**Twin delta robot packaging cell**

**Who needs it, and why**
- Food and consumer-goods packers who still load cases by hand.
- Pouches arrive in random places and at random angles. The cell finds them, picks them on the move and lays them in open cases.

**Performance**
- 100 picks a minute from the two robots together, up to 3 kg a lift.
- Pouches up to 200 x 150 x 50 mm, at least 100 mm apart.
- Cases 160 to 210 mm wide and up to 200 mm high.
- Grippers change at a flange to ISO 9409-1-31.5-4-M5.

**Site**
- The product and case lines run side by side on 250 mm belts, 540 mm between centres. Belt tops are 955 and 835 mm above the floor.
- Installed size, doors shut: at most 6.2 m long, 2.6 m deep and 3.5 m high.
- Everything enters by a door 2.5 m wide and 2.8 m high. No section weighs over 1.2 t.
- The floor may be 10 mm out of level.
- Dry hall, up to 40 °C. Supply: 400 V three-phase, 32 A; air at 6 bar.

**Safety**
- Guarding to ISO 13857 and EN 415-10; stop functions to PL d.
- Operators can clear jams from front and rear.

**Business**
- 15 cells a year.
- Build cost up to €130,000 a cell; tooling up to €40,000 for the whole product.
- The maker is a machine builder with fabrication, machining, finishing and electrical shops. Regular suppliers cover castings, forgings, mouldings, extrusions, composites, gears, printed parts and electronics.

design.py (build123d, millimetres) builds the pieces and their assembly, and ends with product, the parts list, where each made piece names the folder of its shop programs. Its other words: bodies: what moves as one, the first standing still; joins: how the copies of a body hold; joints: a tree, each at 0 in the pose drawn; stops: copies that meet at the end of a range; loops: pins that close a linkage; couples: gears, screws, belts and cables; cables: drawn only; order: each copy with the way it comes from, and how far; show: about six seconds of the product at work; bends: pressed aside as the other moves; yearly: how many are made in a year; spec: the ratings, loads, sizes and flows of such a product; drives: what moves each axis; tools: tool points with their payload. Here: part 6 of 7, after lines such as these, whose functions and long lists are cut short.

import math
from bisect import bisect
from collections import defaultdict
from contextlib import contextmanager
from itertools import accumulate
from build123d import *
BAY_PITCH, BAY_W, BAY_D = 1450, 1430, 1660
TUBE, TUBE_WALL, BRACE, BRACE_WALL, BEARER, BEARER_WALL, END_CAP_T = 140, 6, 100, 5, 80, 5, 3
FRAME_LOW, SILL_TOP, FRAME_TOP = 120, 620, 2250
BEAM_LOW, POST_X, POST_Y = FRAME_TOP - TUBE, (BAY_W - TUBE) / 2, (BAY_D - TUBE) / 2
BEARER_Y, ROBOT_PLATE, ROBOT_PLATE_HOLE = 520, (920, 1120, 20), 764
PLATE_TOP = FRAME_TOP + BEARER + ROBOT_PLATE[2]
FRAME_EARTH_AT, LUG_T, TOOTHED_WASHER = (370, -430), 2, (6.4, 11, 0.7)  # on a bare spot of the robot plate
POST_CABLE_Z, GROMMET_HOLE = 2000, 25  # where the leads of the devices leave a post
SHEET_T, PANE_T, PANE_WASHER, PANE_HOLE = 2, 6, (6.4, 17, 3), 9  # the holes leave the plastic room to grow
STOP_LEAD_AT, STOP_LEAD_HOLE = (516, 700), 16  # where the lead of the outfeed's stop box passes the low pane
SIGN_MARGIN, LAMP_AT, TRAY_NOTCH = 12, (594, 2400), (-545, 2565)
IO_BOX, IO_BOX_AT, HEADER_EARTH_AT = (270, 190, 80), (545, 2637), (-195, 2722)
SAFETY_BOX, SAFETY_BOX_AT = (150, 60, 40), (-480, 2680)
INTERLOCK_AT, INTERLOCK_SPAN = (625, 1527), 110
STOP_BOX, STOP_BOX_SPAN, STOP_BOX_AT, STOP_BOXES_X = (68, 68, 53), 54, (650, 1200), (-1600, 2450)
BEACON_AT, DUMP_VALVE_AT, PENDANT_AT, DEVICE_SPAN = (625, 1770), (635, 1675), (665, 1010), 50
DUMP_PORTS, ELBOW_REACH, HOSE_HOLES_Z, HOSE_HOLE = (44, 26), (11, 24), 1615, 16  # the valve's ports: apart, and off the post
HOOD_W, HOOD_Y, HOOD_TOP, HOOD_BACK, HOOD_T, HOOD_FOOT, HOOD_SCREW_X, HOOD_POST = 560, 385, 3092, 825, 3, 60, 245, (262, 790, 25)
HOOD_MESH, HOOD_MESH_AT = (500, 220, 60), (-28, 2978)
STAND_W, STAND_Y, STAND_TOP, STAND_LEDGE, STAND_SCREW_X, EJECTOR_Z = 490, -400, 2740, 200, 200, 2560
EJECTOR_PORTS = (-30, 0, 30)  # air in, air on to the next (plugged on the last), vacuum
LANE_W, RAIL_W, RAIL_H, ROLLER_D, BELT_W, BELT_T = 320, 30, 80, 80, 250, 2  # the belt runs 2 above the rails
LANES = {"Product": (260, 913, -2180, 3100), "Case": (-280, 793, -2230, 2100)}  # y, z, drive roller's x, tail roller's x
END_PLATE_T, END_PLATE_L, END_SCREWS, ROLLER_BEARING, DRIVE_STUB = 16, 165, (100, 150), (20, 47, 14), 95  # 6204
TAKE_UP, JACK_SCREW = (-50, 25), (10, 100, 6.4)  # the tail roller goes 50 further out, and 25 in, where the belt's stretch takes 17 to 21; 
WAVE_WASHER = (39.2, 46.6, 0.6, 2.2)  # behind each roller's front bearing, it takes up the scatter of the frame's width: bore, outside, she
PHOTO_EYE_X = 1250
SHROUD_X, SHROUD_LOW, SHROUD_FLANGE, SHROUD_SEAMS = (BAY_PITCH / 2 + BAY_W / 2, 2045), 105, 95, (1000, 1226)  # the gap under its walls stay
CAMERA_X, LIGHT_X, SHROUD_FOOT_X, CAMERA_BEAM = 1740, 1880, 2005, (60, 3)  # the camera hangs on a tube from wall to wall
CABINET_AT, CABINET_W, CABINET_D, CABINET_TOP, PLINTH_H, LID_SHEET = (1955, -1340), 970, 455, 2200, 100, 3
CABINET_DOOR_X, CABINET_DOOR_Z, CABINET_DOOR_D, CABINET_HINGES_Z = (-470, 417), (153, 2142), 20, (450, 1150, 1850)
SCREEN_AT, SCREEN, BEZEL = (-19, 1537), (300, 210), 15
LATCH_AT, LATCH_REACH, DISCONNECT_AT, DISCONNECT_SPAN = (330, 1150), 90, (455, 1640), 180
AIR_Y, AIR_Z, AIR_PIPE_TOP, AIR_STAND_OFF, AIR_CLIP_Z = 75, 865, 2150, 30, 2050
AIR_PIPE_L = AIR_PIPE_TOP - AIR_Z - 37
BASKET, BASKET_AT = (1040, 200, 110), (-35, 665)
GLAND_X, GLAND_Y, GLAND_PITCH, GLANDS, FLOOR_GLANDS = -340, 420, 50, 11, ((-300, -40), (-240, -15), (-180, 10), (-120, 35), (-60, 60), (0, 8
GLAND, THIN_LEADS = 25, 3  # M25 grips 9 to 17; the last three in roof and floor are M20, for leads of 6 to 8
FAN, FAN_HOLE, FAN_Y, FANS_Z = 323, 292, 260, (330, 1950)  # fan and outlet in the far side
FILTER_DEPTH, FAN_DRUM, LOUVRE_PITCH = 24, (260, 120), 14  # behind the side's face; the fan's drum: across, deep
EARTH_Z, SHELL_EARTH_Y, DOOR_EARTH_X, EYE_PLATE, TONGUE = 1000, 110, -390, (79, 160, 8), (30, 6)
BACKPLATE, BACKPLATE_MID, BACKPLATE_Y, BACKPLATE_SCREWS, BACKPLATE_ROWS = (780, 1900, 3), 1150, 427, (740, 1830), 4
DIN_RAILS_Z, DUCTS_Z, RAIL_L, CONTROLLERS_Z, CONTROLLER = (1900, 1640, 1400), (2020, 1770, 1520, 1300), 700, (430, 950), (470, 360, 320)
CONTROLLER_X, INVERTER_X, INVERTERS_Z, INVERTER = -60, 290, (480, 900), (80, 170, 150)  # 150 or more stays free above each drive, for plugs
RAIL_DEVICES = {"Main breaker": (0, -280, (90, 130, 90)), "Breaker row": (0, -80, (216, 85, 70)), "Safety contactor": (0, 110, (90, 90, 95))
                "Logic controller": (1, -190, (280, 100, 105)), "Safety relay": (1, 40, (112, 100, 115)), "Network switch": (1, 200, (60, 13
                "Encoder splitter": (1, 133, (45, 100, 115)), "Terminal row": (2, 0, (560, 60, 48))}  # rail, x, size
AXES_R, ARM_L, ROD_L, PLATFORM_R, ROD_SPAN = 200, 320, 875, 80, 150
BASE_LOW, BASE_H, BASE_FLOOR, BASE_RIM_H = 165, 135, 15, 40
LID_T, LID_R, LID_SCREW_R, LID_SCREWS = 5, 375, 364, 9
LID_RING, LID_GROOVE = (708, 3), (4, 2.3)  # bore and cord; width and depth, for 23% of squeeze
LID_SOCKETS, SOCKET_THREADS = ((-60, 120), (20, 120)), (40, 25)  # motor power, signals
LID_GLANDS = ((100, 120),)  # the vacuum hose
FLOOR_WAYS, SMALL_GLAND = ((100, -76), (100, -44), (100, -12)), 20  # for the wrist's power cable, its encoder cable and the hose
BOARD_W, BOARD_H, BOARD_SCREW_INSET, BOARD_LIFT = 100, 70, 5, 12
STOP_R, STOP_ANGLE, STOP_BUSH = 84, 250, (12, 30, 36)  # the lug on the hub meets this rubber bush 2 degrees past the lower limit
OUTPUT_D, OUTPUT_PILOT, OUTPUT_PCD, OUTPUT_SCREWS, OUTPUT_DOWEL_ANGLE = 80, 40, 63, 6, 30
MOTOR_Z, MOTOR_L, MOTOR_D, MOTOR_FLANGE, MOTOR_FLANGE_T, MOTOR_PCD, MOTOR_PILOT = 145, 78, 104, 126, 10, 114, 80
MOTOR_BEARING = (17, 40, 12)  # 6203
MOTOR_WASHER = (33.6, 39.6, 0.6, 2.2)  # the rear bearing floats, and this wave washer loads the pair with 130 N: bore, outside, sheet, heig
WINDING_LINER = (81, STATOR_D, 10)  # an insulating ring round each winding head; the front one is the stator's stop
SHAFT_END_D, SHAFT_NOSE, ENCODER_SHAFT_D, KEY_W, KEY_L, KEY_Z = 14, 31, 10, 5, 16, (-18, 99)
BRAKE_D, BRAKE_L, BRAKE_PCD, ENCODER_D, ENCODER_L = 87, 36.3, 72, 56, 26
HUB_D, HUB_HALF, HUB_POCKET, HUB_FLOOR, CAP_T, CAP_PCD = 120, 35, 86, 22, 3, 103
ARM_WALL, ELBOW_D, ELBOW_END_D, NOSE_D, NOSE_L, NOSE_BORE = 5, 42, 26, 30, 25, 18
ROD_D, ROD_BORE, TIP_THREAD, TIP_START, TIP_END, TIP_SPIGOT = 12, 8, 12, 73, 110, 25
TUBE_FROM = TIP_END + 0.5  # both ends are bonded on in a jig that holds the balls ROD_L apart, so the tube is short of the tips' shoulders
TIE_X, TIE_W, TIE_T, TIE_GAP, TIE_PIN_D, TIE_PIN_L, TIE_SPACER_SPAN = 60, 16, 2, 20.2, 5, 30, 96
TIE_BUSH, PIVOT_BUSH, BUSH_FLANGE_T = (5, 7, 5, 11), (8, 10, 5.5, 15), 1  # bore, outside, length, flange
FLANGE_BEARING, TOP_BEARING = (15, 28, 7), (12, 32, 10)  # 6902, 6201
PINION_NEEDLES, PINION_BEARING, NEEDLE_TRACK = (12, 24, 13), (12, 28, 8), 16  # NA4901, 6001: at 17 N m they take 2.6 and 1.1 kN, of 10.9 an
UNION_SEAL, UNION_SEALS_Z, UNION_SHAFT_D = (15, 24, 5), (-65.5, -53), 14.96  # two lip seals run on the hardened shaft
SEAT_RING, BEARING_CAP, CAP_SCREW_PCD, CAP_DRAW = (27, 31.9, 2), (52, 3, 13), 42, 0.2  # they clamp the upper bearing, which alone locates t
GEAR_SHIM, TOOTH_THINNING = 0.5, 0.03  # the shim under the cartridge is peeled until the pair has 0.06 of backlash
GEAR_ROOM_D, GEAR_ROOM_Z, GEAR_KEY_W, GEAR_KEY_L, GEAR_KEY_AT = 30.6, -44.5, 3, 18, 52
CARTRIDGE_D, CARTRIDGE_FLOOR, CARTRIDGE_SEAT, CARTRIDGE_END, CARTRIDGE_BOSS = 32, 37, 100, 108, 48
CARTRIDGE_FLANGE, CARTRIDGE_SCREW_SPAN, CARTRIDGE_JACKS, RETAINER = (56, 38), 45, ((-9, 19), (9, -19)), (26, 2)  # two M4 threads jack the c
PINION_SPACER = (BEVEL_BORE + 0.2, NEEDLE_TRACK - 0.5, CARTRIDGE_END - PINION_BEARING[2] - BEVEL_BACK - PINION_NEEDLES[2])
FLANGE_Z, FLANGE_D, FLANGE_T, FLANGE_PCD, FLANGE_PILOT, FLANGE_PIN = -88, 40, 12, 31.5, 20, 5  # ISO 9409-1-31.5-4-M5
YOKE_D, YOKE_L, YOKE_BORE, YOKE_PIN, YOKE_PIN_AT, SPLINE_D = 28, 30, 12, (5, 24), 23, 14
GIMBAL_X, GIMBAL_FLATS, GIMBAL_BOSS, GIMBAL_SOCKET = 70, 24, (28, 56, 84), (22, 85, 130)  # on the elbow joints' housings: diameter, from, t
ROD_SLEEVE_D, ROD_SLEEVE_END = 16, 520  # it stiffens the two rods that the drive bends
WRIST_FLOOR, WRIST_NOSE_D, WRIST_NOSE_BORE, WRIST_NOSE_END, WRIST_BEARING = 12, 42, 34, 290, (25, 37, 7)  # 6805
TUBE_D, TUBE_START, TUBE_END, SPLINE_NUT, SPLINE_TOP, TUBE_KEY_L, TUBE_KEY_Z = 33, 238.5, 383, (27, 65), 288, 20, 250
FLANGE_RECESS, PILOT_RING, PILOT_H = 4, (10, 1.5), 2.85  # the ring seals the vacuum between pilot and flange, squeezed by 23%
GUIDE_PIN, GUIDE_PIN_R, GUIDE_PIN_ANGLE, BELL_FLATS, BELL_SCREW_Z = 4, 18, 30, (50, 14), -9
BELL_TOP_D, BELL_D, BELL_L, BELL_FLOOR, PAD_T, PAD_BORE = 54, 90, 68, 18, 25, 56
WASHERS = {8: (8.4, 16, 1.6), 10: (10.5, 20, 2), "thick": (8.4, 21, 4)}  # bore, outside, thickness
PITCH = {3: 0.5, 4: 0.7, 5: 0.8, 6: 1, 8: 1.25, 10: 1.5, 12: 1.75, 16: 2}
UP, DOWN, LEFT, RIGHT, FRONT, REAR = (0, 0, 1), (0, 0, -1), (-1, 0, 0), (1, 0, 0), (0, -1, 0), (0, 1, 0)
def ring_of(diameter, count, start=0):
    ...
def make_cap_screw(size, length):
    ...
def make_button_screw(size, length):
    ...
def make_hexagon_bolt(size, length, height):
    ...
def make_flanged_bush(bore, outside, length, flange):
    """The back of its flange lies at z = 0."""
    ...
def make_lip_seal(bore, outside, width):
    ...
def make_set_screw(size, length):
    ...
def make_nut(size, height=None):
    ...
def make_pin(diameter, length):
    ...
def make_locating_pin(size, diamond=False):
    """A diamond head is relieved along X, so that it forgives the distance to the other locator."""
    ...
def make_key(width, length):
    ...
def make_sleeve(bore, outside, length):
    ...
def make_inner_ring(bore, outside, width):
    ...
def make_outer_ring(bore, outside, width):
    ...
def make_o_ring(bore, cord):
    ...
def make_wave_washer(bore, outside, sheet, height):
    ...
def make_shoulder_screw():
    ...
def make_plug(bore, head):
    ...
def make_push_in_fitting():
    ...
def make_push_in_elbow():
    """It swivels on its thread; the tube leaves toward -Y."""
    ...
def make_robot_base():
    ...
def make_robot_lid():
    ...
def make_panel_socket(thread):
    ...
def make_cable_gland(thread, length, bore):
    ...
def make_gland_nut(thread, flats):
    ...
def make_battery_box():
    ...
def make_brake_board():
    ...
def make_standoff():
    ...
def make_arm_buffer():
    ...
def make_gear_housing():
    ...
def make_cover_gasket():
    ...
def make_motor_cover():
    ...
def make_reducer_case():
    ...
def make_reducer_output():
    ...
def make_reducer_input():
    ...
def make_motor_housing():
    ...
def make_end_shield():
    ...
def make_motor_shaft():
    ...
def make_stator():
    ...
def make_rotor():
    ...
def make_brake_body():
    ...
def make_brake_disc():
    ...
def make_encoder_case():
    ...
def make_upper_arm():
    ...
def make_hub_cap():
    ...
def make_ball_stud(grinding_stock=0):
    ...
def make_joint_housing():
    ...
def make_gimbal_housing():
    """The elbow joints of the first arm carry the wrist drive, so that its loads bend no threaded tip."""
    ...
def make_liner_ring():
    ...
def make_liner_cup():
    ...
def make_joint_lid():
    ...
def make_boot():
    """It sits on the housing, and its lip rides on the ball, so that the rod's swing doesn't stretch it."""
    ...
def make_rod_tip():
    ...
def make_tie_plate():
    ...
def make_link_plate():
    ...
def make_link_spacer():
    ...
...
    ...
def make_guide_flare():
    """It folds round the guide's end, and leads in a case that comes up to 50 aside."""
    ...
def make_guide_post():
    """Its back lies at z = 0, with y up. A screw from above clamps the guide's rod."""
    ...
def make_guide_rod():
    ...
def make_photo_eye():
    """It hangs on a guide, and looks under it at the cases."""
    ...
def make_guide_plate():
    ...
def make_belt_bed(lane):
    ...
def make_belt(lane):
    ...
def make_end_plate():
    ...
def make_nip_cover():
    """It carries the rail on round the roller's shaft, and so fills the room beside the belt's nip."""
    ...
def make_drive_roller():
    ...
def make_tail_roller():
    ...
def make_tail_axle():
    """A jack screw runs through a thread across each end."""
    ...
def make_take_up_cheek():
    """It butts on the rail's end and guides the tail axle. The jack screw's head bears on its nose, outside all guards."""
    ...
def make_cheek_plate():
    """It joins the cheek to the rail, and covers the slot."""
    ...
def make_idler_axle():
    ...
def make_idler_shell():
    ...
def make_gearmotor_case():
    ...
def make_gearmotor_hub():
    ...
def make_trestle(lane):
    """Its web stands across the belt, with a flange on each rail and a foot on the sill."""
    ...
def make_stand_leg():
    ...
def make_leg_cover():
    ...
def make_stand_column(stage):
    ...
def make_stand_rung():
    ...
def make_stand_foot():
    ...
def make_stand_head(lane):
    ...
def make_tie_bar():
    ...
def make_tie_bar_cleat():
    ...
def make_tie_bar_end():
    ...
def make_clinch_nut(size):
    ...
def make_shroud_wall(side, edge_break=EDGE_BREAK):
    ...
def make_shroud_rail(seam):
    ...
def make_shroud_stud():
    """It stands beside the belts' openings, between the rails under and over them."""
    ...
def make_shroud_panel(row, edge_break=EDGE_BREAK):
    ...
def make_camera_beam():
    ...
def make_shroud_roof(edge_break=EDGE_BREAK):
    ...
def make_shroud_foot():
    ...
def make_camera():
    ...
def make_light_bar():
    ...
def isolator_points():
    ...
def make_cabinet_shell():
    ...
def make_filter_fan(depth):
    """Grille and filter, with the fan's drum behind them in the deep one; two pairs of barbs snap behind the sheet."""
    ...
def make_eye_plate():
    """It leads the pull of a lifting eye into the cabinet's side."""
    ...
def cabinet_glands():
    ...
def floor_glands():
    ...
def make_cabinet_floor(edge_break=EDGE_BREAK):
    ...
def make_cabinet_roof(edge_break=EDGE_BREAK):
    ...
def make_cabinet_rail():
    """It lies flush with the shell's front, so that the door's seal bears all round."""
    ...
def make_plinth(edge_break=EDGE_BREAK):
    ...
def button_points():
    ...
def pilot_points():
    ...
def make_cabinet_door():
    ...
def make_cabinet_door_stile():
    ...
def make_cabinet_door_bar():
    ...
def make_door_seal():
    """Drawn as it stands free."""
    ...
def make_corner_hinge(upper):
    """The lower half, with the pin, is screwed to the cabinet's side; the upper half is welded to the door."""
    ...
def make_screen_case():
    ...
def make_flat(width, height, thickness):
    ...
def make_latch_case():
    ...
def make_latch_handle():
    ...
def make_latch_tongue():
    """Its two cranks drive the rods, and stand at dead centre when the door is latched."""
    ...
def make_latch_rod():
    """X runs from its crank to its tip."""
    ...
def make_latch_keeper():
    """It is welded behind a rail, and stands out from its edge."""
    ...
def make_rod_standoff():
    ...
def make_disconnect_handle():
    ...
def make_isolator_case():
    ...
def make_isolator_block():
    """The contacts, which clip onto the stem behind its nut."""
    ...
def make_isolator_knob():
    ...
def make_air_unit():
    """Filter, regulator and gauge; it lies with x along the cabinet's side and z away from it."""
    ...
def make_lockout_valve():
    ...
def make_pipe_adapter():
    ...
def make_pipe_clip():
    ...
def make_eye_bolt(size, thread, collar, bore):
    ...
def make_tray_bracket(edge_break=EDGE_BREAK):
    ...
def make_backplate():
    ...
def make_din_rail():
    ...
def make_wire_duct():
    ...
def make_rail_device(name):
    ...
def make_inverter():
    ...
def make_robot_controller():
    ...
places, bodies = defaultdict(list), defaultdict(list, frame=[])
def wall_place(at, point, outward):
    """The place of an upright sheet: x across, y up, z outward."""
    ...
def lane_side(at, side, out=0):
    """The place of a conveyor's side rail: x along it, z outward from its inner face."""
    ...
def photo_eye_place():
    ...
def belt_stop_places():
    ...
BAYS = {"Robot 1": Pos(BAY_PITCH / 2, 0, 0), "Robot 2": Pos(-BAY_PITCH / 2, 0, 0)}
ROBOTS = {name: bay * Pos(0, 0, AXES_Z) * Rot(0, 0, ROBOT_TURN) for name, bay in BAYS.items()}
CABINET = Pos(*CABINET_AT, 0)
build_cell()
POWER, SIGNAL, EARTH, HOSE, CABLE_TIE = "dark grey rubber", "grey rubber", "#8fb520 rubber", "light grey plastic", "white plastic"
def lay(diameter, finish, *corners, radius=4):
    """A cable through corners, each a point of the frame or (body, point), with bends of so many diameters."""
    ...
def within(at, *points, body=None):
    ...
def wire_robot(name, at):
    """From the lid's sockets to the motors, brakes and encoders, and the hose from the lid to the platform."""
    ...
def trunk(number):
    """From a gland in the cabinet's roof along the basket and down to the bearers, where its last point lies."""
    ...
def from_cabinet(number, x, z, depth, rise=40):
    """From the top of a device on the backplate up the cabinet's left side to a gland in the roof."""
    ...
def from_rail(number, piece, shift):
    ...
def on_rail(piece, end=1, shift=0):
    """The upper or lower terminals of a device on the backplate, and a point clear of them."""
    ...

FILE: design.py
def wire_cabinet():
    for piece, end, other, other_end, diameter in (("Main breaker", -1, "Breaker row", -1, 10), ("Breaker row", 1, "Safety contactor", 1, 10), ("Breaker row", -1, "Power supply", -1, 6), ("Power supply", -1, "Terminal row", 1, 6),
                                                  ("Terminal row", 1, "Logic controller", -1, 6), ("Terminal row", 1, "Safety relay", -1, 6), ("Terminal row", 1, "Network switch", -1, 6),
                                                  ("Terminal row", 1, "Encoder splitter", -1, 5), ("Encoder splitter", 1, "Logic controller", 1, 6),
                                                  ("Safety relay", 1, "Safety contactor", -1, 5), ("Logic controller", 1, "Network switch", 1, 6), ("Safety relay", 1, "Network switch", 1, 5), ("Pendant switch", 1, "Safety relay", 1, 6)):
        lay(diameter, POWER, *on_rail(piece, end, 15), *on_rail(other, other_end, -15)[::-1])
    mains = floor_glands()[0]
    beside_plinth = -CABINET_W / 2 - 35
    supply = within(CABINET, (beside_plinth, CABINET_D + 80, 7), (beside_plinth, mains[1], 7), (*mains, 7))
    before_fan, over_fan = FAN_Y - FAN_DRUM[0] / 2 - 30, FANS_Z[0] + FAN_HOLE / 2
    lay(14, POWER, *supply, *within(CABINET, (*mains, 220), (-410, before_fan, 220), (-410, before_fan, over_fan), (-410, 150, over_fan + 150), (-410, 150, DIN_RAILS_Z[0] + 90)), *on_rail("Main breaker")[::-1])
    loads = [(CONTROLLER_X + CONTROLLER[0] / 2 - 40, BACKPLATE_Y - 200, z + CONTROLLER[1] / 2) for z in CONTROLLERS_Z] + [(INVERTER_X + 10, BACKPLATE_Y - 100, z + INVERTER[1] / 2) for z in INVERTERS_Z]
    for k, (y, z) in enumerate(isolator_points()):
        switch, edge = CABINET_W / 2 - 75, CABINET_W / 2 - 125 - 9 * k
        robot = k < len(CONTROLLERS_Z)
        lay(8, POWER, *on_rail("Breaker row" if robot else "Safety contactor", -1, 30), *within(CABINET, (edge, y + 6, DIN_RAILS_Z[0] - 70), (edge, y + 6, z), (switch, y + 6, z)))
        if k < len(loads):  # the last two are spare
            x, depth, top = loads[k]
            lay(8, POWER, *within(CABINET, (switch, y - 6, z), (edge, y - 6, z), (edge, y - 60, top + 80), (x, depth, top + 80), (x, depth, top)))
            for n, piece in enumerate(("Network switch", "Encoder splitter", *(("Safety relay", "Pendant switch") if robot else ("Terminal row",))), 1):
                down, port, below = (290 + 6 * k, 270 - 10 * n), (x - 14 * n, depth + 15), DIN_RAILS_Z[RAIL_DEVICES[piece][0]] - 160
                lay(5, SIGNAL, *on_rail(piece, -1, 6 * k - 9), *within(CABINET, (*down, below), (*down, top + 30 + 10 * n), (*port, top + 30 + 10 * n), (*port, top)))
    door = wall_place(CABINET, (0, -1 - CABINET_DOOR_D, 0), FRONT)
    for piece, point, depth in (("Network switch", SCREEN_AT, 50), *zip(["Safety relay", "Logic controller", "Safety relay", "Safety relay"] + ["Logic controller"] * 4, button_points() + pilot_points(), [40] * 8)):
        lay(4, SIGNAL, *on_rail(piece, -1), *within(CABINET, (-380, 200, 1500), (-400, 90, 1150)), *within(door, (-360, 1400, -65), (point[0], point[1], -depth - 25), (*point, -depth), body="Cabinet door leaf"))
    lug, left = SHEET_T + 4.1, -CABINET_W / 2
    core = within(CABINET, (*mains, 200), (-398, before_fan + 10, 200), (-398, before_fan + 10, over_fan), (-398, 160, over_fan + 150), (-398, 160, 1500))
    lay(7, EARTH, *supply, *core, *on_rail("Terminal row", 1, -270)[::-1], radius=8)  # the supply's earth core leaves its sheath above the gland
    lay(5, EARTH, *on_rail("Terminal row", -1, -270), *within(CABINET, (left + lug, SHELL_EARTH_Y, EARTH_Z + 110), (left + lug, SHELL_EARTH_Y, EARTH_Z + 28)))
    lay(5, EARTH, *on_rail("Terminal row", -1, -260), *within(CABINET, (-400, 120, 1250), (-420, 60, 900)),
        *within(door, (DOOR_EARTH_X, EARTH_Z + 170, -50), (DOOR_EARTH_X, EARTH_Z + 80, -lug), (DOOR_EARTH_X, EARTH_Z + 28, -lug), body="Cabinet door leaf"))
    lay(6, SIGNAL, *on_rail("Terminal row", -1, -240), *within(CABINET, (-410, FAN_Y, 1250), (-410, FAN_Y, FANS_Z[0] + FAN_DRUM[0] / 2)))
    (x, z), (rail, breaker_x, (*_, depth)) = DISCONNECT_AT, RAIL_DEVICES["Main breaker"]
    push_pull = [(x, 0, z), (x, 130, z), (x - 30, 130, 2100), (breaker_x, 130, 2100), (breaker_x, 130, DIN_RAILS_Z[rail]), (breaker_x, BACKPLATE_Y - BACKPLATE[2] - depth, DIN_RAILS_Z[rail])]
    lay(10, "black plastic", *within(CABINET, *push_pull), radius=12)  # from the disconnect handle to the breaker's lever


def over_the_floor(number, start, y, z):
    """From a point in the cabinet through a gland in its floor, round the plinth's end, and up inside the enclosure to a conveyor."""
    gland, inside, layer, rise = floor_glands()[number], 215 - 15 * number, 11 * number - 6, CAMERA_X + 12 * number
    corner = (-CABINET_W / 2 - 13, CABINET_D + 25)
    behind = CABINET_AT[1] + corner[1]
    return within(CABINET, start, (*start[:2], inside), (*gland, inside), (*gland, layer), (corner[0], gland[1], layer), (*corner, layer)) + [(rise, behind, layer), (rise, behind + 200, 5), (rise, y, 5), (rise, y, z)]


def wire_conveyors():
    to_splitter = lambda number, y, z: on_rail("Encoder splitter", -1, 9 * number - 36) + over_the_floor(number, (330 + 12 * number, 300, 1480), y, z)
    for k, ((y, z, start, _), inverter_z) in enumerate(zip(LANES.values(), INVERTERS_Z)):
        rail, low, motor = y + (LANE_W - RAIL_W) / 2, z - RAIL_H / 2 - 5, lane_side(Pos(start, y, z), 1, RAIL_W + END_PLATE_T)
        x, under = INVERTER_X, inverter_z - INVERTER[1] / 2
        lay(10, POWER, *within(CABINET, (x, BACKPLATE_Y - 100, under), (x, BACKPLATE_Y - 100, under - 80)), *over_the_floor(k + 1, (x, 215 - 15 * k, under - 80), rail + 7, low),
            (start + 480, rail + 7, low), *within(motor, (290, 38, 123), (190, 38, 123)))
        lay(8, SIGNAL, *to_splitter(k + 3, rail - 7, low), (start + 420, rail - 7, low), *within(motor, (350, 47, 62), (245, 47, 62)))
    eye, (y, z, *_) = photo_eye_place(), LANES["Case"]
    beside_rail = (y + LANE_W / 2 + 16, z - 33)
    lay(6, SIGNAL, *to_splitter(5, *beside_rail), (PHOTO_EYE_X, *beside_rail), *within(eye, (0, 52, 70), (0, 52, 32)))


def down_the_post(wall, device, shift=0, lift=0, out=0):
    """From above the top beam, through a latch post, to the back of a device on it. Shift and lift are its place in the grommet."""
    x, z, inside = POST_X - TUBE / 2 - 40, POST_CABLE_Z + lift, -TUBE / 2 + shift
    return within(wall, (x, FRAME_TOP + 190, -TUBE - 20 + shift), (x, z + 60, -TUBE - 20 + shift), (x, z, inside), (device[0], z, inside), (*device, inside), (*device, out))


def belt_stop_lead(outfeed):
    """Down the corner behind the end's rear post, and through the end wall to the stop box on the product conveyor."""
    sense, box, (y, z) = -1 if outfeed else 1, belt_stop_places()[not outfeed].position, STOP_LEAD_AT
    corner = (sense * (SHROUD_X[0] - TUBE - 4), POST_Y - TUBE / 2 - 10)
    way = [(box.X + 60, y, z)] if outfeed else [(SHROUD_X[0] + 100, y, z), *((x, box.Y + 4, box.Z - 30) for x in (SHROUD_X[1] - 150, box.X - 110))]
    return [(*corner, FRAME_TOP + 190), (*corner, z), (corner[0], y, z), *way, (box.X, box.Y + 25, box.Z - 100), (box.X, box.Y + 25, box.Z - STOP_BOX[0] / 2)]


def wire_cell():
    box_z, level_z = IO_BOX_AT[1] - IO_BOX[1] / 2, FRAME_TOP + 190
    ejectors = []
    for k, (name, bay) in enumerate(BAYS.items()):
        lid = ROBOTS[name] * Pos(0, 0, BASE_LOW + BASE_H + LID_T)
        for n, (diameter, finish, socket) in enumerate(zip((13, 10), (POWER, SIGNAL), LID_SOCKETS)):
            run = trunk(2 * k + n)
            x = bay.position.X + 290 + 20 * n
            lay(diameter, finish, *from_cabinet(2 * k + n, CONTROLLER_X - 180 + 40 * n, CONTROLLERS_Z[k] + CONTROLLER[1] / 2 - 10, 220 + 20 * n, 110), *run, (x, *run[-1][1:]), (x, -100 - 20 * n, PLATE_TOP + 7), *within(lid, (*socket, 130 - 20 * n), (*socket, 22)))
        wire_robot(name, ROBOTS[name])
        inlet, onward, vacuum = (within(bay, (-x, STAND_Y + HOOD_T + 20, EJECTOR_Z - 63), (-x, STAND_Y + HOOD_T + 20, PLATE_TOP + z)) for x, z in zip(EJECTOR_PORTS, (60, 40, 80)))
        ejectors.append((inlet[::-1], onward))
        lay(8, HOSE, *vacuum, *within(lid, (*LID_GLANDS[0], 94), (*LID_GLANDS[0], 21)))
        shift, run = 6 * k - 3, trunk(7)  # two earth wires share the eighth gland
        wire = [(x, y + shift, z) for x, y, z in from_rail(7, "Terminal row", -250 + 20 * k) + run]
        x, y = FRAME_EARTH_AT
        lay(6, EARTH, *wire, *within(bay, (x + 120, wire[-1][1], PLATE_TOP + 7), (x + 70, y, PLATE_TOP + 4.1), (x + 28, y, PLATE_TOP + 4.1)))
        front, rear = (wall_place(bay, (0, way[1] * BAY_D / 2, 0), way) for way in (FRONT, REAR))
        lay(4, EARTH, *within(rear * Pos(*HEADER_EARTH_AT, -4.1), (0, -28, 0), (0, -250, 0)), *within(bay, (x + 110, BEARER_Y, PLATE_TOP + 4.1), (x + 110, y, PLATE_TOP + 4.1), (x + 28, y, PLATE_TOP + 4.1)))
        ends = [within(front, (LAMP_AT[0] - 60, level_z, -160), (*LAMP_AT, -100), (*LAMP_AT, -38)), within(bay, (150, -280, level_z), (20, -280, EJECTOR_Z), (20, STAND_Y + HOOD_T + 40, EJECTOR_Z))]
        to_front = within(bay, (SAFETY_BOX_AT[0], -BEARER_Y - 100, level_z))
        guarded = [to_front + down_the_post(front, INTERLOCK_AT, -5.2, -3.5), down_the_post(rear, INTERLOCK_AT, -3), down_the_post(rear, STOP_BOX_AT, 3), belt_stop_lead(name == "Robot 2")]
        guarded.append(to_front + (down_the_post(front, DUMP_VALVE_AT, 0, -6) if name == "Robot 2" else down_the_post(front, STOP_BOX_AT, 3)))
        under = SAFETY_BOX_AT[1] - SAFETY_BOX[1] / 2
        for n, end in enumerate(guarded):
            x = SAFETY_BOX_AT[0] - 60 + 12 * n
            lay(5, SIGNAL, *within(bay, (x, BAY_D / 2 - 20, under), (x, BAY_D / 2 - 20, level_z - 40), (x, BEARER_Y + 120, level_z - 40)), *end)
        run, x, y = trunk(8 + k), SAFETY_BOX_AT[0] + 60, BEARER_Y + 60 + 12 * k
        lay(8, SIGNAL, *from_rail(8 + k, "Safety relay", 30 * k - 15), *run, (run[-1][0] - 12 - 12 * k, 0, PLATE_TOP + 5), (run[-1][0] - 12 - 12 * k, y, level_z + 60),
            *within(bay, (x, y, level_z + 60), (x, BAY_D / 2 - 20, level_z + 60), (x, BAY_D / 2 - 20, under)))
        if name == "Robot 2":
            ends.append(down_the_post(front, BEACON_AT, 5.2, -3.5))
        for n, end in enumerate(ends):
            x = IO_BOX_AT[0] - 110 + 14 * n
            lay(5, SIGNAL, *within(bay, (x, BAY_D / 2 - 40, box_z), (x, BAY_D / 2 - 40, level_z), (x, BEARER_Y + 100, level_z)), *end)
    boxes = [within(bay, (IO_BOX_AT[0] + x, BAY_D / 2 - 40, box_z), (IO_BOX_AT[0] + x, BAY_D / 2 - 40, level_z + 30), (IO_BOX_AT[0] + x, BEARER_Y + 130, level_z + 30)) for bay in BAYS.values() for x in (30, 0)]
    run = trunk(4)
    lay(10, SIGNAL, *from_rail(4, "Logic controller", -50), *run, (run[-1][0] - 50, 0, PLATE_TOP + 5), *boxes[0][::-1])
    lay(10, SIGNAL, *boxes[1], *boxes[2][::-1])
    run, grip = trunk(5), (0, -BAY_D / 2 - 30, PENDANT_AT[1] + 161)
    lay(9, SIGNAL, *from_rail(5, "Pendant switch", 0), *run, (0, *run[-1][1:]), (0, -POST_Y, PLATE_TOP + 7), (0, -POST_Y, grip[2] + 60), (*grip[:2], grip[2] + 60), grip)
    gland, y = cabinet_glands()[6], LANES["Product"][0]
    for number, piece, diameter, lane in ((6, "Network switch", 9, y - 4), (10, "Encoder splitter", 6, y + 5)):  # the second brings the camera its 24 V and its trigger
        over = FRAME_TOP + 22 + 3 * number
        lay(diameter, SIGNAL, *from_rail(number, piece, 15), *within(CABINET, (*cabinet_glands()[number], over)), (CAMERA_X + 70, lane, over), (CAMERA_X + 70, lane, FRAME_TOP - 110), (CAMERA_X + 30, lane, FRAME_TOP - 110))
    lay(4, SIGNAL, (CAMERA_X + 30, y + 20, FRAME_TOP - 80), (LIGHT_X - 70, y + 20, FRAME_TOP - 80), (LIGHT_X - 60, y + 20, FRAME_TOP - 20), (LIGHT_X - 25, y + 20, FRAME_TOP - 20))
    pipe, run, post = (CABINET_W / 2 + AIR_STAND_OFF, AIR_Y), trunk(6), wall_place(BAYS["Robot 2"], (0, -BAY_D / 2, 0), FRONT)
    mesh, behind = gland[0] + GLAND_PITCH / 2, CABINET_D + 25
    valve = [down_the_post(post, hole, side * 4.3, 3.5, DUMP_PORTS[1]) + within(post, (hole[0], DUMP_VALVE_AT[1] - 10, DUMP_PORTS[1])) for side, hole in zip((-1, 1), hose_holes())]
    lay(8, HOSE, *within(CABINET, (*pipe, AIR_PIPE_TOP - 15), (*pipe, CABINET_TOP - 10), (pipe[0], behind, CABINET_TOP - 10), (mesh, behind, CABINET_TOP - 10), (mesh, behind, CABINET_TOP + 150)), *run[1:], (-100, *run[-1][1:]), *valve[0])
    (last_inlet, _), (first_inlet, onward) = ejectors
    lay(8, HOSE, *valve[1][::-1], (-300, -300, level_z), *first_inlet)
    lay(8, HOSE, *onward, (-500, -320, PLATE_TOP + 40), (500, -320, PLATE_TOP + 60), *last_inlet)


wire_cabinet()
wire_conveyors()
wire_cell()


def copies(piece, shape):
    return [at * shape for at in places[piece]]


if __name__ == "__main__":
    assembly = Compound(children=[
        *copies("Robot base", make_robot_base()),  # Robot base
        *copies("Robot lid", make_robot_lid()),  # Robot lid
        *copies("Lid O-ring", make_o_ring(*LID_RING)),  # Lid O-ring
        *copies("Panel socket", make_panel_socket(SOCKET_THREADS[1])),  # Panel socket
        *copies("Power socket", make_panel_socket(SOCKET_THREADS[0])),  # Power socket
        *copies("Small gland", make_cable_gland(SMALL_GLAND, 10, 8.5)),  # Small gland
        *copies("Cable gland", make_cable_gland(GLAND, 16, 14)),  # Cable gland
        *copies("Small gland nut", make_gland_nut(SMALL_GLAND, 26)),  # Small gland nut
        *copies("Gland nut", make_gland_nut(GLAND, 32)),  # Gland nut
        *copies("Power socket nut", make_gland_nut(SOCKET_THREADS[0], 46)),  # Power socket nut
        *copies("Battery box", make_battery_box()),  # Battery box
        *copies("Brake board", make_brake_board()),  # Brake board
        *copies("Standoff", make_standoff()),  # Standoff

        *copies("Arm buffer", make_arm_buffer()),  # Arm buffer
        *copies("Stop bush", make_sleeve(STOP_BUSH[0] + 0.2, *STOP_BUSH[1:])),  # Stop bush
        *copies("Hoisting eye", make_eye_bolt(10, 17, 25, 25)),  # Hoisting eye
        *copies("Gear housing", make_gear_housing()),  # Gear housing
        *copies("Cover gasket", make_cover_gasket()),  # Cover gasket
        *copies("Motor cover", make_motor_cover()),  # Motor cover
        *copies("Reducer case", make_reducer_case()),  # Reducer case
        *copies("Reducer output", make_reducer_output()),  # Reducer output
        *copies("Reducer input", make_reducer_input()),  # Reducer input
        *copies("Motor housing", make_motor_housing()),  # Motor housing
        *copies("End shield", make_end_shield()),  # End shield
        *copies("Motor shaft", make_motor_shaft()),  # Motor shaft
        *copies("Stator", make_stator()),  # Stator
        *copies("Winding liner", make_sleeve(*WINDING_LINER)),  # Winding liner
        *copies("Rotor", make_rotor()),  # Rotor
        *copies("Bearing 6203 inner ring", make_inner_ring(*MOTOR_BEARING)),  # Bearing 6203 inner ring
        *copies("Bearing 6203 outer ring", make_outer_ring(*MOTOR_BEARING)),  # Bearing 6203 outer ring
        *copies("Motor wave washer", make_wave_washer(*MOTOR_WASHER)),  # Motor wave washer
        *copies("Key 5x16", make_key(KEY_W, KEY_L)),  # Key 5x16
        *copies("Brake body", make_brake_body()),  # Brake body
        *copies("Brake disc", make_brake_disc()),  # Brake disc
        *copies("Encoder case", make_encoder_case()),  # Encoder case
        *copies("Encoder hub", make_sleeve(ENCODER_SHAFT_D, 20, ENCODER_L - 5)),  # Encoder hub
        *copies("Upper arm", make_upper_arm()),  # Upper arm
        *copies("Hub cap", make_hub_cap()),  # Hub cap
        *copies("Arm plug", make_plug(NOSE_BORE, NOSE_D - 4)),  # Arm plug
        *copies("Rod tube", make_sleeve(ROD_BORE, ROD_D, ROD_L - 2 * TUBE_FROM)),  # Rod tube
        *copies("Rod sleeve", make_sleeve(ROD_D + 0.1, ROD_SLEEVE_D, ROD_SLEEVE_END - GIMBAL_SOCKET[1] - 0.5)),  # Rod sleeve
        *copies("Rod tip", make_rod_tip()),  # Rod tip
        *copies("Joint housing", make_joint_housing()),  # Joint housing
        *copies("Gimbal housing", make_gimbal_housing()),  # Gimbal housing
        *copies("Liner ring", make_liner_ring()),  # Liner ring
        *copies("Liner cup", make_liner_cup()),  # Liner cup
        *copies("Joint lid", make_joint_lid()),  # Joint lid
        *copies("Ball stud", make_ball_stud()),  # Ball stud
        *copies("Boot", make_boot()),  # Boot
        *copies("Tie pin", make_pin(TIE_PIN_D, TIE_PIN_L)),  # Tie pin
        *copies("Tie bush", make_flanged_bush(*TIE_BUSH)),  # Tie bush
        *copies("Tie plate", make_tie_plate()),  # Tie plate
        *copies("Tie spacer", make_sleeve(4, 10, TIE_GAP)),  # Tie spacer
        *copies("Swivel block", make_swivel_block()),  # Swivel block
        *copies("Link plate", make_link_plate()),  # Link plate
        *copies("Link spacer", make_link_spacer()),  # Link spacer
        *copies("Pivot bush", make_flanged_bush(*PIVOT_BUSH)),  # Pivot bush
        *copies("Wrist carrier", make_wrist_carrier()),  # Wrist carrier
        *copies("Wrist nose", make_wrist_nose()),  # Wrist nose
        *copies("Wrist motor", make_wrist_motor()),  # Wrist motor
        *copies("Wrist motor output", make_wrist_output()),  # Wrist motor output
        *copies("Drive tube", make_drive_tube()),  # Drive tube
        *copies("Key 5x20", make_key(KEY_W, TUBE_KEY_L)),  # Key 5x20
        *copies("Bearing 6805 inner ring", make_inner_ring(*WRIST_BEARING)),  # Bearing 6805 inner ring
        *copies("Bearing 6805 outer ring", make_outer_ring(*WRIST_BEARING)),  # Bearing 6805 outer ring
        *copies("Set screw M5x6, thread lock", make_set_screw(5, 6)),  # Set screw M5x6, thread lock
        *copies("Spline nut", make_spline_nut()),  # Spline nut
        *copies("Spline shaft", make_spline_shaft()),  # Spline shaft
        *copies("Joint yoke", make_yoke()),  # Joint yoke
        *copies("Joint cross", make_cross()),  # Joint cross
        *copies("Joint centre", make_joint_centre()),  # Joint centre
        *copies("Joint socket yoke", make_socket_yoke()),  # Joint socket yoke
        *copies("Yoke pin", make_pin(*YOKE_PIN)),  # Yoke pin
        *copies("Platform", make_platform()),  # Platform
        *copies("Flange shaft", make_flange_shaft()),  # Flange shaft
        *copies("Pinion shaft", make_pinion_shaft()),  # Pinion shaft
        *copies("Pinion cartridge", make_pinion_cartridge()),  # Pinion cartridge
        *copies("Pinion spacer", make_sleeve(*PINION_SPACER)),  # Pinion spacer
        *copies("Pinion retainer", make_cartridge_plate(*RETAINER)),  # Pinion retainer
        *copies("Bevel gear", make_bevel_gear()),  # Bevel gear
        *copies("Key 3x18", make_key(GEAR_KEY_W, GEAR_KEY_L)),  # Key 3x18
        *copies("Bearing 6902 inner ring", make_inner_ring(*FLANGE_BEARING)),  # Bearing 6902 inner ring
        *copies("Bearing 6902 outer ring", make_outer_ring(*FLANGE_BEARING)),  # Bearing 6902 outer ring
        *copies("Bearing 6201 inner ring", make_inner_ring(*TOP_BEARING)),  # Bearing 6201 inner ring
        *copies("Bearing 6201 outer ring", make_outer_ring(*TOP_BEARING)),  # Bearing 6201 outer ring
        *copies("Bearing NA4901 inner ring", make_sleeve(PINION_NEEDLES[0], NEEDLE_TRACK, PINION_NEEDLES[2])),  # Bearing NA4901 inner ring
        *copies("Bearing NA4901 outer ring", make_sleeve(NEEDLE_TRACK + 0.04, *PINION_NEEDLES[1:])),  # Bearing NA4901 outer ring
        *copies("Bearing 6001 inner ring", make_inner_ring(*PINION_BEARING)),  # Bearing 6001 inner ring
        *copies("Bearing 6001 outer ring", make_outer_ring(*PINION_BEARING)),  # Bearing 6001 outer ring
        *copies("Union seal", make_lip_seal(*UNION_SEAL)),  # Union seal
        *copies("Shaft nut, thread lock", make_nut(12, 6)),  # Shaft nut, thread lock
        *copies("Seat ring", make_sleeve(*SEAT_RING)),  # Seat ring
        *copies("Bearing cap", make_bearing_cap()),  # Bearing cap
        *copies("Gear shim", make_cartridge_plate(CARTRIDGE_D + 0.2, GEAR_SHIM)),  # Gear shim
        *copies("Push-in fitting", make_push_in_fitting()),  # Push-in fitting
        *copies("Flange pin", make_pin(FLANGE_PIN, 14)),  # Flange pin
        *copies("Pilot O-ring", make_o_ring(*PILOT_RING)),  # Pilot O-ring
        *copies("Gripper adapter", make_gripper_adapter()),  # Gripper adapter
        *copies("Relief valve", make_relief_valve()),  # Relief valve
        *copies("Pouch guide", make_pouch_guide()),  # Pouch guide
        *copies("Guide pin", make_pin(GUIDE_PIN, 10)),  # Guide pin
        *copies("Suction bell", make_suction_bell()),  # Suction bell
        *copies("Bell set screw", make_set_screw(6, 16)),  # Bell set screw
        *copies("Suction pad", make_sleeve(PAD_BORE, BELL_D, PAD_T)),  # Suction pad
        *copies("Hinge post", make_hinge_post()),  # Hinge post
        *copies("Latch post", make_latch_post()),  # Latch post
        *copies("Centre post", make_centre_post()),  # Centre post
        *copies("Post grommet", make_grommet(TUBE_WALL)),  # Post grommet
        *copies("Hose grommet", make_grommet(TUBE_WALL, HOSE_HOLE)),  # Hose grommet
        *copies("Top beam", make_top_beam()),  # Top beam
        *copies("End cap", make_end_cap()),  # End cap
        *copies("Front sill", make_front_sill()),  # Front sill
        *copies("Side beam", make_side_beam()),  # Side beam
        *copies("End beam", make_end_beam()),  # End beam
        *copies("Side sill", make_side_sill()),  # Side sill
        *copies("Mullion", make_mullion()),  # Mullion
        *copies("Deck", make_deck()),  # Deck
        *copies("Deck bearer", make_deck_bearer()),  # Deck bearer
        *copies("Bottom rail", make_bottom_rail()),  # Bottom rail
        *copies("Brace", make_brace()),  # Brace
        *copies("Header stub", make_header_stub()),  # Header stub
        *copies("Bearer", make_bearer()),  # Bearer
        *copies("Robot plate", make_robot_plate()),  # Robot plate
        *copies("Foot plate", make_foot_plate()),  # Foot plate
        *copies("Foot pad", make_foot_pad()),  # Foot pad
        *copies("Levelling foot", make_levelling_foot()),  # Levelling foot
        *copies("Strap pad", make_strap_pad()),  # Strap pad
        *copies("Joining strap", make_joining_strap()),  # Joining strap
        *copies("Earth lug", make_earth_lug()),  # Earth lug
        *copies("Toothed washer", make_sleeve(*TOOTHED_WASHER)),  # Toothed washer
        *copies("Earth stud", make_pin(6, 16)),  # Earth stud
        *copies("Front header", make_front_header()),  # Front header
        *copies("Rear header", make_rear_header()),  # Rear header
        *copies("Left header", make_left_header()),  # Left header
        *copies("Right header", make_right_header()),  # Right header
        *copies("Logo plate", make_sign("Logo plate")),  # Logo plate
        *copies("Seller plate", make_sign("Seller plate")),  # Seller plate
        *copies("Number plate", make_sign("Number plate")),  # Number plate
        *copies("Header lamp", make_panel_device(35, 12)),  # Header lamp
        *copies("Panel nut", make_panel_nut()),  # Panel nut
        *copies("Remote I/O box", make_wall_box(IO_BOX)),  # Remote I/O box
        *copies("Safety junction box", make_wall_box(SAFETY_BOX)),  # Safety junction box
        *copies("Lower panel", make_lower_panel()),  # Lower panel
        *copies("Side panel", make_side_panel()),  # Side panel
        *copies("Side pane", make_side_pane()),  # Side pane
        *copies("Low side pane", make_low_side_pane()),  # Low side pane
        *copies("Pane washer", make_sleeve(*PANE_WASHER)),  # Pane washer
        *copies("Product tunnel", make_tunnel("Product")),  # Product tunnel
        *copies("Case tunnel", make_tunnel("Case")),  # Case tunnel
        *copies("Hinge stile", make_hinge_stile()),  # Hinge stile
        *copies("Latch stile", make_latch_stile()),  # Latch stile
        *copies("Door rail", make_door_rail()),  # Door rail
        *copies("Door pane", make_door_pane()),  # Door pane
        *copies("Gusset", make_gusset()),  # Gusset
        *copies("Hinge post leaf", make_hinge_leaf(-1)),  # Hinge post leaf
        *copies("Hinge door leaf", make_hinge_leaf(1)),  # Hinge door leaf
        *copies("Door handle", make_door_handle()),  # Door handle
        *copies("Door tab", make_door_tab()),  # Door tab
        *copies("Catch tab", make_catch_tab()),  # Catch tab
        *copies("Catch magnet", make_catch_magnet()),  # Catch magnet
        *copies("Interlock actuator", make_interlock_actuator()),  # Interlock actuator
        *copies("Interlock", make_interlock()),  # Interlock
        *copies("Escape release", make_escape_release()),  # Escape release
        *copies("Stop box", make_stop_box()),  # Stop box
        *copies("Stop box button", make_stop_mushroom()),  # Stop box button
        *copies("Beacon", make_beacon_base()),  # Beacon
        *copies("Beacon lens", make_beacon_lens()),  # Beacon lens
        *copies("Air dump valve", make_dump_valve()),  # Air dump valve
        *copies("Push-in elbow", make_push_in_elbow()),  # Push-in elbow
        *copies("Pendant holder", make_pendant_holder()),  # Pendant holder
        *copies("Teach pendant", make_pendant_case()),  # Teach pendant
        *copies("Teach pendant face", make_pendant_face()),  # Teach pendant face
        *copies("Teach pendant stop", make_pendant_stop()),  # Teach pendant stop
        *copies("Hood", make_hood()),  # Hood
        *copies("Hood corner", make_hood_corner()),  # Hood corner
        *copies("Hood post", make_hood_post()),  # Hood post
        *copies("Set screw M6x20", make_set_screw(6, 20)),  # Set screw M6x20
        *copies("Hood mesh", make_wire_tray(*HOOD_MESH)),  # Hood mesh
        *copies("Valve stand", make_valve_stand()),  # Valve stand
        *copies("Vacuum ejector", make_vacuum_ejector()),  # Vacuum ejector
        *copies("Product side rail", make_side_rail("Product")),  # Product side rail
        *copies("Case side rail", make_side_rail("Case")),  # Case side rail
        *copies("Case guide", make_case_guide("Case guide")),  # Case guide
        *copies("Outfeed guide", make_case_guide("Outfeed guide")),  # Outfeed guide
        *copies("Guide flare", make_guide_flare()),  # Guide flare
        *copies("Guide post", make_guide_post()),  # Guide post
        *copies("Guide rod", make_guide_rod()),  # Guide rod
        *copies("Guide plate", make_guide_plate()),  # Guide plate
        *copies("Photo eye", make_photo_eye()),  # Photo eye
        *copies("Product bed", make_belt_bed("Product")),  # Product bed
        *copies("Case bed", make_belt_bed("Case")),  # Case bed
        *copies("Product belt", make_belt("Product")),  # Product belt
        *copies("Case belt", make_belt("Case")),  # Case belt
        *copies("End plate", make_end_plate()),  # End plate
        *copies("Nip cover", make_nip_cover()),  # Nip cover
        *copies("Wave washer", make_wave_washer(*WAVE_WASHER)),  # Wave washer
        *copies("Drive roller", make_drive_roller()),  # Drive roller
        *copies("Tail roller", make_tail_roller()),  # Tail roller
        *copies("Tail axle", make_tail_axle()),  # Tail axle
        *copies("Bearing 6204 inner ring", make_inner_ring(*ROLLER_BEARING)),  # Bearing 6204 inner ring
        *copies("Bearing 6204 outer ring", make_outer_ring(*ROLLER_BEARING)),  # Bearing 6204 outer ring
        *copies("Take-up cheek", make_take_up_cheek()),  # Take-up cheek
        *copies("Cheek plate", make_cheek_plate()),  # Cheek plate
        *copies("Jack screw", make_hexagon_bolt(*JACK_SCREW)),  # Jack screw
        *copies("Key 6x32", make_key(6, 32)),  # Key 6x32
        *copies("Gearmotor", make_gearmotor_case()),  # Gearmotor
        *copies("Gearmotor hub", make_gearmotor_hub()),  # Gearmotor hub
        *copies("Product trestle", make_trestle("Product")),  # Product trestle
        *copies("Case trestle", make_trestle("Case")),  # Case trestle
        *copies("Idler axle", make_idler_axle()),  # Idler axle
        *copies("Idler shell", make_idler_shell()),  # Idler shell
        *copies("Stand leg", make_stand_leg()),  # Stand leg
        *copies("Stand rung", make_stand_rung()),  # Stand rung
        *copies("Stand column", make_stand_column(0)),  # Stand column
        *copies("Stand column top", make_stand_column(1)),  # Stand column top
        *copies("Leg cover", make_leg_cover()),  # Leg cover
        *copies("Stand foot", make_stand_foot()),  # Stand foot
        *copies("Product stand head", make_stand_head("Product")),  # Product stand head
        *copies("Case stand head", make_stand_head("Case")),  # Case stand head
        *copies("Tie bar", make_tie_bar()),  # Tie bar
        *copies("Tie bar end", make_tie_bar_end()),  # Tie bar end
        *copies("Tie bar cleat", make_tie_bar_cleat()),  # Tie bar cleat
        *copies("Enclosure front", make_shroud_wall(-1)),  # Enclosure front
        *copies("Enclosure rear", make_shroud_wall(1)),  # Enclosure rear
        *copies("Enclosure roof", make_shroud_roof()),  # Enclosure roof
        *copies("Camera beam", make_camera_beam()),  # Camera beam
        *copies("Enclosure rail", make_shroud_rail(False)),  # Enclosure rail
        *copies("Enclosure seam rail", make_shroud_rail(True)),  # Enclosure seam rail
        *copies("Enclosure stud", make_shroud_stud()),  # Enclosure stud
        *copies("Enclosure low panel", make_shroud_panel(0)),  # Enclosure low panel
        *copies("Enclosure middle panel", make_shroud_panel(1)),  # Enclosure middle panel
        *copies("Enclosure high panel", make_shroud_panel(2)),  # Enclosure high panel
        *copies("Roof grommet", make_grommet(SHEET_T)),  # Roof grommet
        *copies("Clinch nut M5", make_clinch_nut(5)),  # Clinch nut M5
        *copies("Clinch nut M6", make_clinch_nut(6)),  # Clinch nut M6
        *copies("Enclosure foot plate", make_shroud_foot()),  # Enclosure foot plate
        *copies("Camera", make_camera()),  # Camera
        *copies("Light bar", make_light_bar()),  # Light bar
        *copies("Cabinet shell", make_cabinet_shell()),  # Cabinet shell
        *copies("Cabinet floor", make_cabinet_floor()),  # Cabinet floor
        *copies("Cabinet roof", make_cabinet_roof()),  # Cabinet roof
        *copies("Cabinet rail", make_cabinet_rail()),  # Cabinet rail
        *copies("Plinth", make_plinth()),  # Plinth
        *copies("Cabinet door", make_cabinet_door()),  # Cabinet door
        *copies("Cabinet door stile", make_cabinet_door_stile()),  # Cabinet door stile
        *copies("Cabinet door bar", make_cabinet_door_bar()),  # Cabinet door bar
        *copies("Cabinet door seal", make_door_seal()),  # Cabinet door seal
        *copies("Cabinet hinge pin", make_corner_hinge(False)),  # Cabinet hinge pin
        *copies("Cabinet hinge cap", make_corner_hinge(True)),  # Cabinet hinge cap
        *copies("Touchscreen", make_screen_case()),  # Touchscreen
        *copies("Touchscreen glass", make_flat(*SCREEN, 2)),  # Touchscreen glass
        *copies("Name plate", make_flat(94, 58, SHEET_T)),  # Name plate
        *copies("Emergency stop", make_panel_device(39, 34)),  # Emergency stop
        *copies("Push button", make_panel_device(21, 12)),  # Push button
        *copies("Pilot lamp", make_panel_device(30, 20)),  # Pilot lamp
        *copies("Mode switch", make_mode_switch()),  # Mode switch
        *copies("Latch case", make_latch_case()),  # Latch case
        *copies("Latch handle", make_latch_handle()),  # Latch handle
        *copies("Latch tongue", make_latch_tongue()),  # Latch tongue
        *copies("Latch rod", make_latch_rod()),  # Latch rod
        *copies("Latch keeper", make_latch_keeper()),  # Latch keeper
        *copies("Rod standoff", make_rod_standoff()),  # Rod standoff
        *copies("Shoulder screw, thread lock", make_shoulder_screw()),  # Shoulder screw, thread lock
        *copies("Latch washer", make_sleeve(5.3, 15, 1.2)),  # Latch washer
        *copies("Latch screw, thread lock", make_button_screw(5, 10)),  # Latch screw, thread lock
        *copies("Disconnect handle", make_disconnect_handle()),  # Disconnect handle
        *copies("Isolator", make_isolator_case()),  # Isolator
        *copies("Isolator knob", make_isolator_knob()),  # Isolator knob
        *copies("Isolator contacts", make_isolator_block()),  # Isolator contacts
        *copies("Air service unit", make_air_unit()),  # Air service unit
        *copies("Lockout valve", make_lockout_valve()),  # Lockout valve
        *copies("Air pipe", make_sleeve(16, 21, AIR_PIPE_L)),  # Air pipe
        *copies("Pipe adapter", make_pipe_adapter()),  # Pipe adapter
        *copies("Pipe clip", make_pipe_clip()),  # Pipe clip
        *copies("Eye bolt", make_eye_bolt(16, 27, 35, 35)),  # Eye bolt
        *copies("Eye plate", make_eye_plate()),  # Eye plate
        *copies("Filter fan", make_filter_fan(FAN_DRUM[1])),  # Filter fan
        *copies("Outlet filter", make_filter_fan(FILTER_DEPTH)),  # Outlet filter
        *copies("Tray bracket", make_tray_bracket()),  # Tray bracket
        *copies("Cable basket", make_wire_tray(*BASKET)),  # Cable basket
        *copies("Backplate", make_backplate()),  # Backplate
        *copies("Backplate spacer", make_sleeve(8, 20, CABINET_D - SHEET_T - BACKPLATE_Y)),  # Backplate spacer
        *copies("Device rail", make_din_rail()),  # Device rail
        *copies("Wire duct", make_wire_duct()),  # Wire duct
        *copies("Main breaker", make_rail_device("Main breaker")),  # Main breaker
        *copies("Breaker row", make_rail_device("Breaker row")),  # Breaker row
        *copies("Safety contactor", make_rail_device("Safety contactor")),  # Safety contactor
        *copies("Power supply", make_rail_device("Power supply")),  # Power supply
        *copies("Logic controller", make_rail_device("Logic controller")),  # Logic controller
        *copies("Safety relay", make_rail_device("Safety relay")),  # Safety relay
        *copies("Network switch", make_rail_device("Network switch")),  # Network switch
        *copies("Pendant switch", make_rail_device("Pendant switch")),  # Pendant switch
        *copies("Encoder splitter", make_rail_device("Encoder splitter")),  # Encoder splitter
        *copies("Terminal row", make_rail_device("Terminal row")),  # Terminal row
        *copies("Inverter", make_inverter()),  # Inverter
        *copies("Robot controller", make_robot_controller()),  # Robot controller
        *copies("Button screw M4x8", make_button_screw(4, 8)),  # Button screw M4x8
        *copies("Button screw M4x10", make_button_screw(4, 10)),  # Button screw M4x10
        *copies("Button screw M4x12", make_button_screw(4, 12)),  # Button screw M4x12
        *copies("Button screw M5x10", make_button_screw(5, 10)),  # Button screw M5x10
        *copies("Button screw M5x12", make_button_screw(5, 12)),  # Button screw M5x12
        *copies("Button screw M5x16", make_button_screw(5, 16)),  # Button screw M5x16
        *copies("Button screw M5x25", make_button_screw(5, 25)),  # Button screw M5x25
        *copies("Button screw M5x30", make_button_screw(5, 30)),  # Button screw M5x30
        *copies("Button screw M6x10", make_button_screw(6, 10)),  # Button screw M6x10
        *copies("Button screw M6x16", make_button_screw(6, 16)),  # Button screw M6x16
        *copies("Button screw M6x20", make_button_screw(6, 20)),  # Button screw M6x20
        *copies("Button screw M6x40", make_button_screw(6, 40)),  # Button screw M6x40
        *copies("Button screw M8x12", make_button_screw(8, 12)),  # Button screw M8x12
        *copies("Button screw M8x16", make_button_screw(8, 16)),  # Button screw M8x16
        *copies("Button screw M8x20", make_button_screw(8, 20)),  # Button screw M8x20
        *copies("Button screw M8x30", make_button_screw(8, 30)),  # Button screw M8x30
        *copies("Cap screw M3x6", make_cap_screw(3, 6)),  # Cap screw M3x6
        *copies("Cap screw M3x8", make_cap_screw(3, 8)),  # Cap screw M3x8
        *copies("Cap screw M4x20", make_cap_screw(4, 20)),  # Cap screw M4x20
        *copies("Cap screw M4x50", make_cap_screw(4, 50)),  # Cap screw M4x50
        *copies("Cap screw M5x16", make_cap_screw(5, 16)),  # Cap screw M5x16
        *copies("Cap screw M5x20", make_cap_screw(5, 20)),  # Cap screw M5x20
        *copies("Cap screw M5x40", make_cap_screw(5, 40)),  # Cap screw M5x40
        *copies("Cap screw M5x70", make_cap_screw(5, 70)),  # Cap screw M5x70
        *copies("Cap screw M6x16", make_cap_screw(6, 16)),  # Cap screw M6x16
        *copies("Cap screw M6x25", make_cap_screw(6, 25)),  # Cap screw M6x25
        *copies("Cap screw M8x16", make_cap_screw(8, 16)),  # Cap screw M8x16
        *copies("Cap screw M8x25", make_cap_screw(8, 25)),  # Cap screw M8x25
        *copies("Cap screw M8x40", make_cap_screw(8, 40)),  # Cap screw M8x40
        *copies("Cap screw M10x30", make_cap_screw(10, 30)),  # Cap screw M10x30
        *copies("Cap screw M12x25", make_cap_screw(12, 25)),  # Cap screw M12x25
        *copies("Cap screw M12x55", make_cap_screw(12, 55)),  # Cap screw M12x55
        *copies("Cap screw M16x50", make_cap_screw(16, 50)),  # Cap screw M16x50
        *copies("Nut M4", make_nut(4)),  # Nut M4
        *copies("Nut M5", make_nut(5)),  # Nut M5
        *copies("Nut M6", make_nut(6)),  # Nut M6
        *copies("Nut M12", make_nut(12)),  # Nut M12
        *copies("Nut M16", make_nut(16)),  # Nut M16
        *copies("Washer M8", make_sleeve(*WASHERS[8])),  # Washer M8
        *copies("Washer M10", make_sleeve(*WASHERS[10])),  # Washer M10
        *copies("Thick washer M8", make_sleeve(*WASHERS["thick"])),  # Thick washer M8
        *copies("Dowel 8x20", make_pin(8, 20)),  # Dowel 8x20
        *copies("Dowel 8x40", make_pin(8, 40)),  # Dowel 8x40
        *copies("Diamond pin 6", make_locating_pin(6, True)),  # Diamond pin 6
        *copies("Locating pin 8", make_locating_pin(8)),  # Locating pin 8
        *copies("Diamond pin 8", make_locating_pin(8, True)),  # Diamond pin 8
        *copies("Locating pin 10", make_locating_pin(10)),  # Locating pin 10
        *copies("Diamond pin 10", make_locating_pin(10, True)),  # Diamond pin 10
    ])

STEEL, SHEET_STEEL, ALUMINIUM, SHEET_ALUMINIUM, PROFILE, CAST = "mild steel S235", "steel DC01", "aluminium 6061-T6", "aluminium 5052-H32", "aluminium 6063-T6", "aluminium A356"
SHAFT_STEEL = "stainless steel 420"  # the bar comes quenched and tempered, with a yield of 600 MPa
YELLOW, GREY, PALE = "#d9c000 paint", "#a3a2a0 paint", "#dcdbd9 paint"
REDUCER = "planetary reducer 31:1, size 110, low backlash, sealed flange output on its own tapered roller bearings, 250 N m"
MOTOR = "frameless torque motor 85 x 23, bore 51, 2.4 N m"
BRAKE = "spring-applied brake 4 N m, 24 V, bore 14, 87 x 36.3"
ENCODER = "absolute multi-turn encoder 20 bit, hollow shaft 10, 5 V"
WRIST_MOTOR = "AC servo gearmotor 400 W, 6 N m at the output of its 5:1 planetary gear, absolute encoder, frame 60"
SPLINE = "ball spline 14, preloaded long nut 27 x 65, 48 N m running, 86 at rest and 94 of tilt"
UNIVERSAL = "centred double universal joint (constant velocity) 36 x 96 on needle bearings, bore 12, 50 degrees, sealed and greased for life, 4000 rpm"
NEEDLE_BEARING = "needle roller bearing NA4901 with its inner ring, 12 x 24 x 13"
RETURN_IDLER = "conveyor return roller 30 x 256 on sealed ball bearings, axle 12 x 320 tapped M6"
HINGE = "die-cast guard hinge 68 x 48 with a stop at 110 degrees"
CORNER_HINGE = "cabinet corner hinge 13 x 100 with a stop at 110 degrees"
LATCH = "key-locking quarter-turn cabinet handle with a sealed stem, stops at 0 and 90 degrees"
BEACON = "LED beacon 24 V 3 W on a wall bracket"
STOP_STATION = "emergency stop in a box 68 x 68, mushroom 40, 2 NC, 24 V"
PENDANT = "teach pendant 24 V with emergency stop and enabling switch"
TOUCHSCREEN = "touchscreen panel 15 inch, 24 V 30 W"
ISOLATOR = "lockable rotary isolator 3 pole, 400 V 20 A"
GEARMOTOR = "three-phase motor 400 V 0.37 kW with a 24 V encoder of 1024 pulses, geared 10:1 to a hollow shaft 18"


def male(size, start, end, pitch=None):
    return {"male": True, "d": size, "pitch": pitch or PITCH[size], "from": [0, 0, start], "to": [0, 0, end]}

def female(size, start, end, pitch=None):
    return {"male": False, "d": size, "pitch": pitch or PITCH[size], "from": list(start), "to": list(end)}


def made(folder, material, finish, threads=None, **more):
    return {"folder": folder, "material": material, "finish": finish, **({"threads": threads} if threads else {}), **more}


def bought(name, finish, grams, threads=None, **more):
    return {"bought": name, "finish": finish, "grams": grams, **({"threads": threads} if threads else {}), **more}


PANEL_THREAD = [male(22, 0, -14, 1)]

product = {
    "name": "Twin delta robot packaging cell",
    "yearly": 15,
    "pieces": {
        "Robot base": made("robot_base", CAST, YELLOW),
        "Robot lid": made("robot_lid", SHEET_ALUMINIUM, YELLOW),
        "Lid O-ring": {"bought": "ORING 708x3"},
        "Panel socket": bought("sealed circular signal socket M25, 24 poles, keyed, 60 V 3 A", "nickel", 70, [male(SOCKET_THREADS[1], 0, -16, 1.5)]),
        "Power socket": bought("sealed circular power socket M40, 16 poles and earth, keyed, 630 V 13 A", "nickel", 190, [male(SOCKET_THREADS[0], 0, -16, 1.5)]),
        "Small gland": bought("cable gland M20", "grey plastic", 12, [male(SMALL_GLAND, 0, -10, 1.5)]),
        "Cable gland": bought("cable gland M25", "grey plastic", 20, [male(GLAND, 0, -16, 1.5)]),
        "Small gland nut": bought("lock nut M20x1.5", "nickel", 10, [female(SMALL_GLAND, (0, 0, 0), (0, 0, 5), 1.5)]),
        "Gland nut": bought("lock nut M25x1.5", "nickel", 15, [female(GLAND, (0, 0, 0), (0, 0, 5), 1.5)]),
        "Power socket nut": bought("lock nut M40x1.5", "nickel", 25, [female(SOCKET_THREADS[0], (0, 0, 0), (0, 0, 5), 1.5)]),
        "Battery box": bought("encoder backup battery box with base seal, 3.6 V 2.4 Ah lithium cell with protection", "black plastic", 120),
        "Brake board": made("brake_board", "FR4", "green"),
        "Standoff": bought("hexagon standoff M3x12, male and female", "brass", 2, [male(3, 0, -6), female(3, (0, 0, BOARD_LIFT), (0, 0, BOARD_LIFT - 7))]),
        "Arm buffer": bought("rubber buffer 20 x 15, M6 stud", "black rubber", 11, [male(6, 0, -12)]),
        "Stop bush": bought("rubber buffer bush 12 x 30 x 36 on a bonded steel sleeve", "black rubber", 40),
        "Hoisting eye": bought("eye bolt DIN 580 M10", "zinc steel", 93, [male(10, 0, -17)]),
        "Gear housing": made("gear_housing", CAST, YELLOW),
        "Cover gasket": made("cover_gasket", "foam", "black foam"),
        "Motor cover": made("motor_cover", "PC-ABS V0", "#d9c000 plastic"),
        "Reducer case": bought(REDUCER, "dark grey paint", 4300, [female(5, (x, y, MOTOR_Z), (x, y, MOTOR_Z - 14)) for x, y in ring_of(MOTOR_PCD, 4, 45)]),
        "Reducer output": bought(REDUCER, "steel", 1700, [female(6, (x, y, HUB_HALF), (x, y, HUB_HALF + 15)) for x, y in ring_of(OUTPUT_PCD, OUTPUT_SCREWS)]),
        "Reducer input": bought(REDUCER, "steel", 200),
        "Motor housing": made("motor_housing", ALUMINIUM, "black anodised aluminium"),
        "End shield": made("end_shield", "steel C45", "blackened steel"),
        "Motor shaft": made("motor_shaft", "steel C45", "steel"),
        "Stator": bought(MOTOR, "copper", 460),
        "Winding liner": made("winding_liner", "phenolic laminate", "#7a4a22 plastic"),
        "Rotor": bought(MOTOR, "nickel", 190),
        "Bearing 6203 inner ring": {"bought": "BEARING 6203"},
        "Bearing 6203 outer ring": {"bought": "BEARING 6203"},
        "Motor wave washer": bought("wave spring washer for bearing 6203, 39.6 x 33.6 x 0.6, 130 N at 2.2 high, 3.4 free", "blackened steel", 1.6, material="spring steel", flexible=True),
        "Key 5x16": bought("parallel key DIN 6885 A 5x5x16", "steel", 3),
        "Brake body": bought(BRAKE, "zinc steel", 820, [female(3, (x, y, BRAKE_L), (x, y, BRAKE_L - 8)) for x, y in ring_of(BRAKE_PCD, 2)]),
        "Brake disc": bought(BRAKE, "blackened steel", 80),
        "Encoder case": bought(ENCODER, "#c0281e plastic", 130),
        "Encoder hub": bought(ENCODER, "steel", 35),
        "Upper arm": made("upper_arm", CAST, YELLOW),
        "Hub cap": made("hub_cap", SHEET_ALUMINIUM, YELLOW),
        "Arm plug": bought("EPDM rubber sealing plug for an 18 hole", "#d9c000 rubber", 2),
        "Rod tube": bought("carbon fibre tube 12 x 8, cut to length", "dark grey plastic", 64),
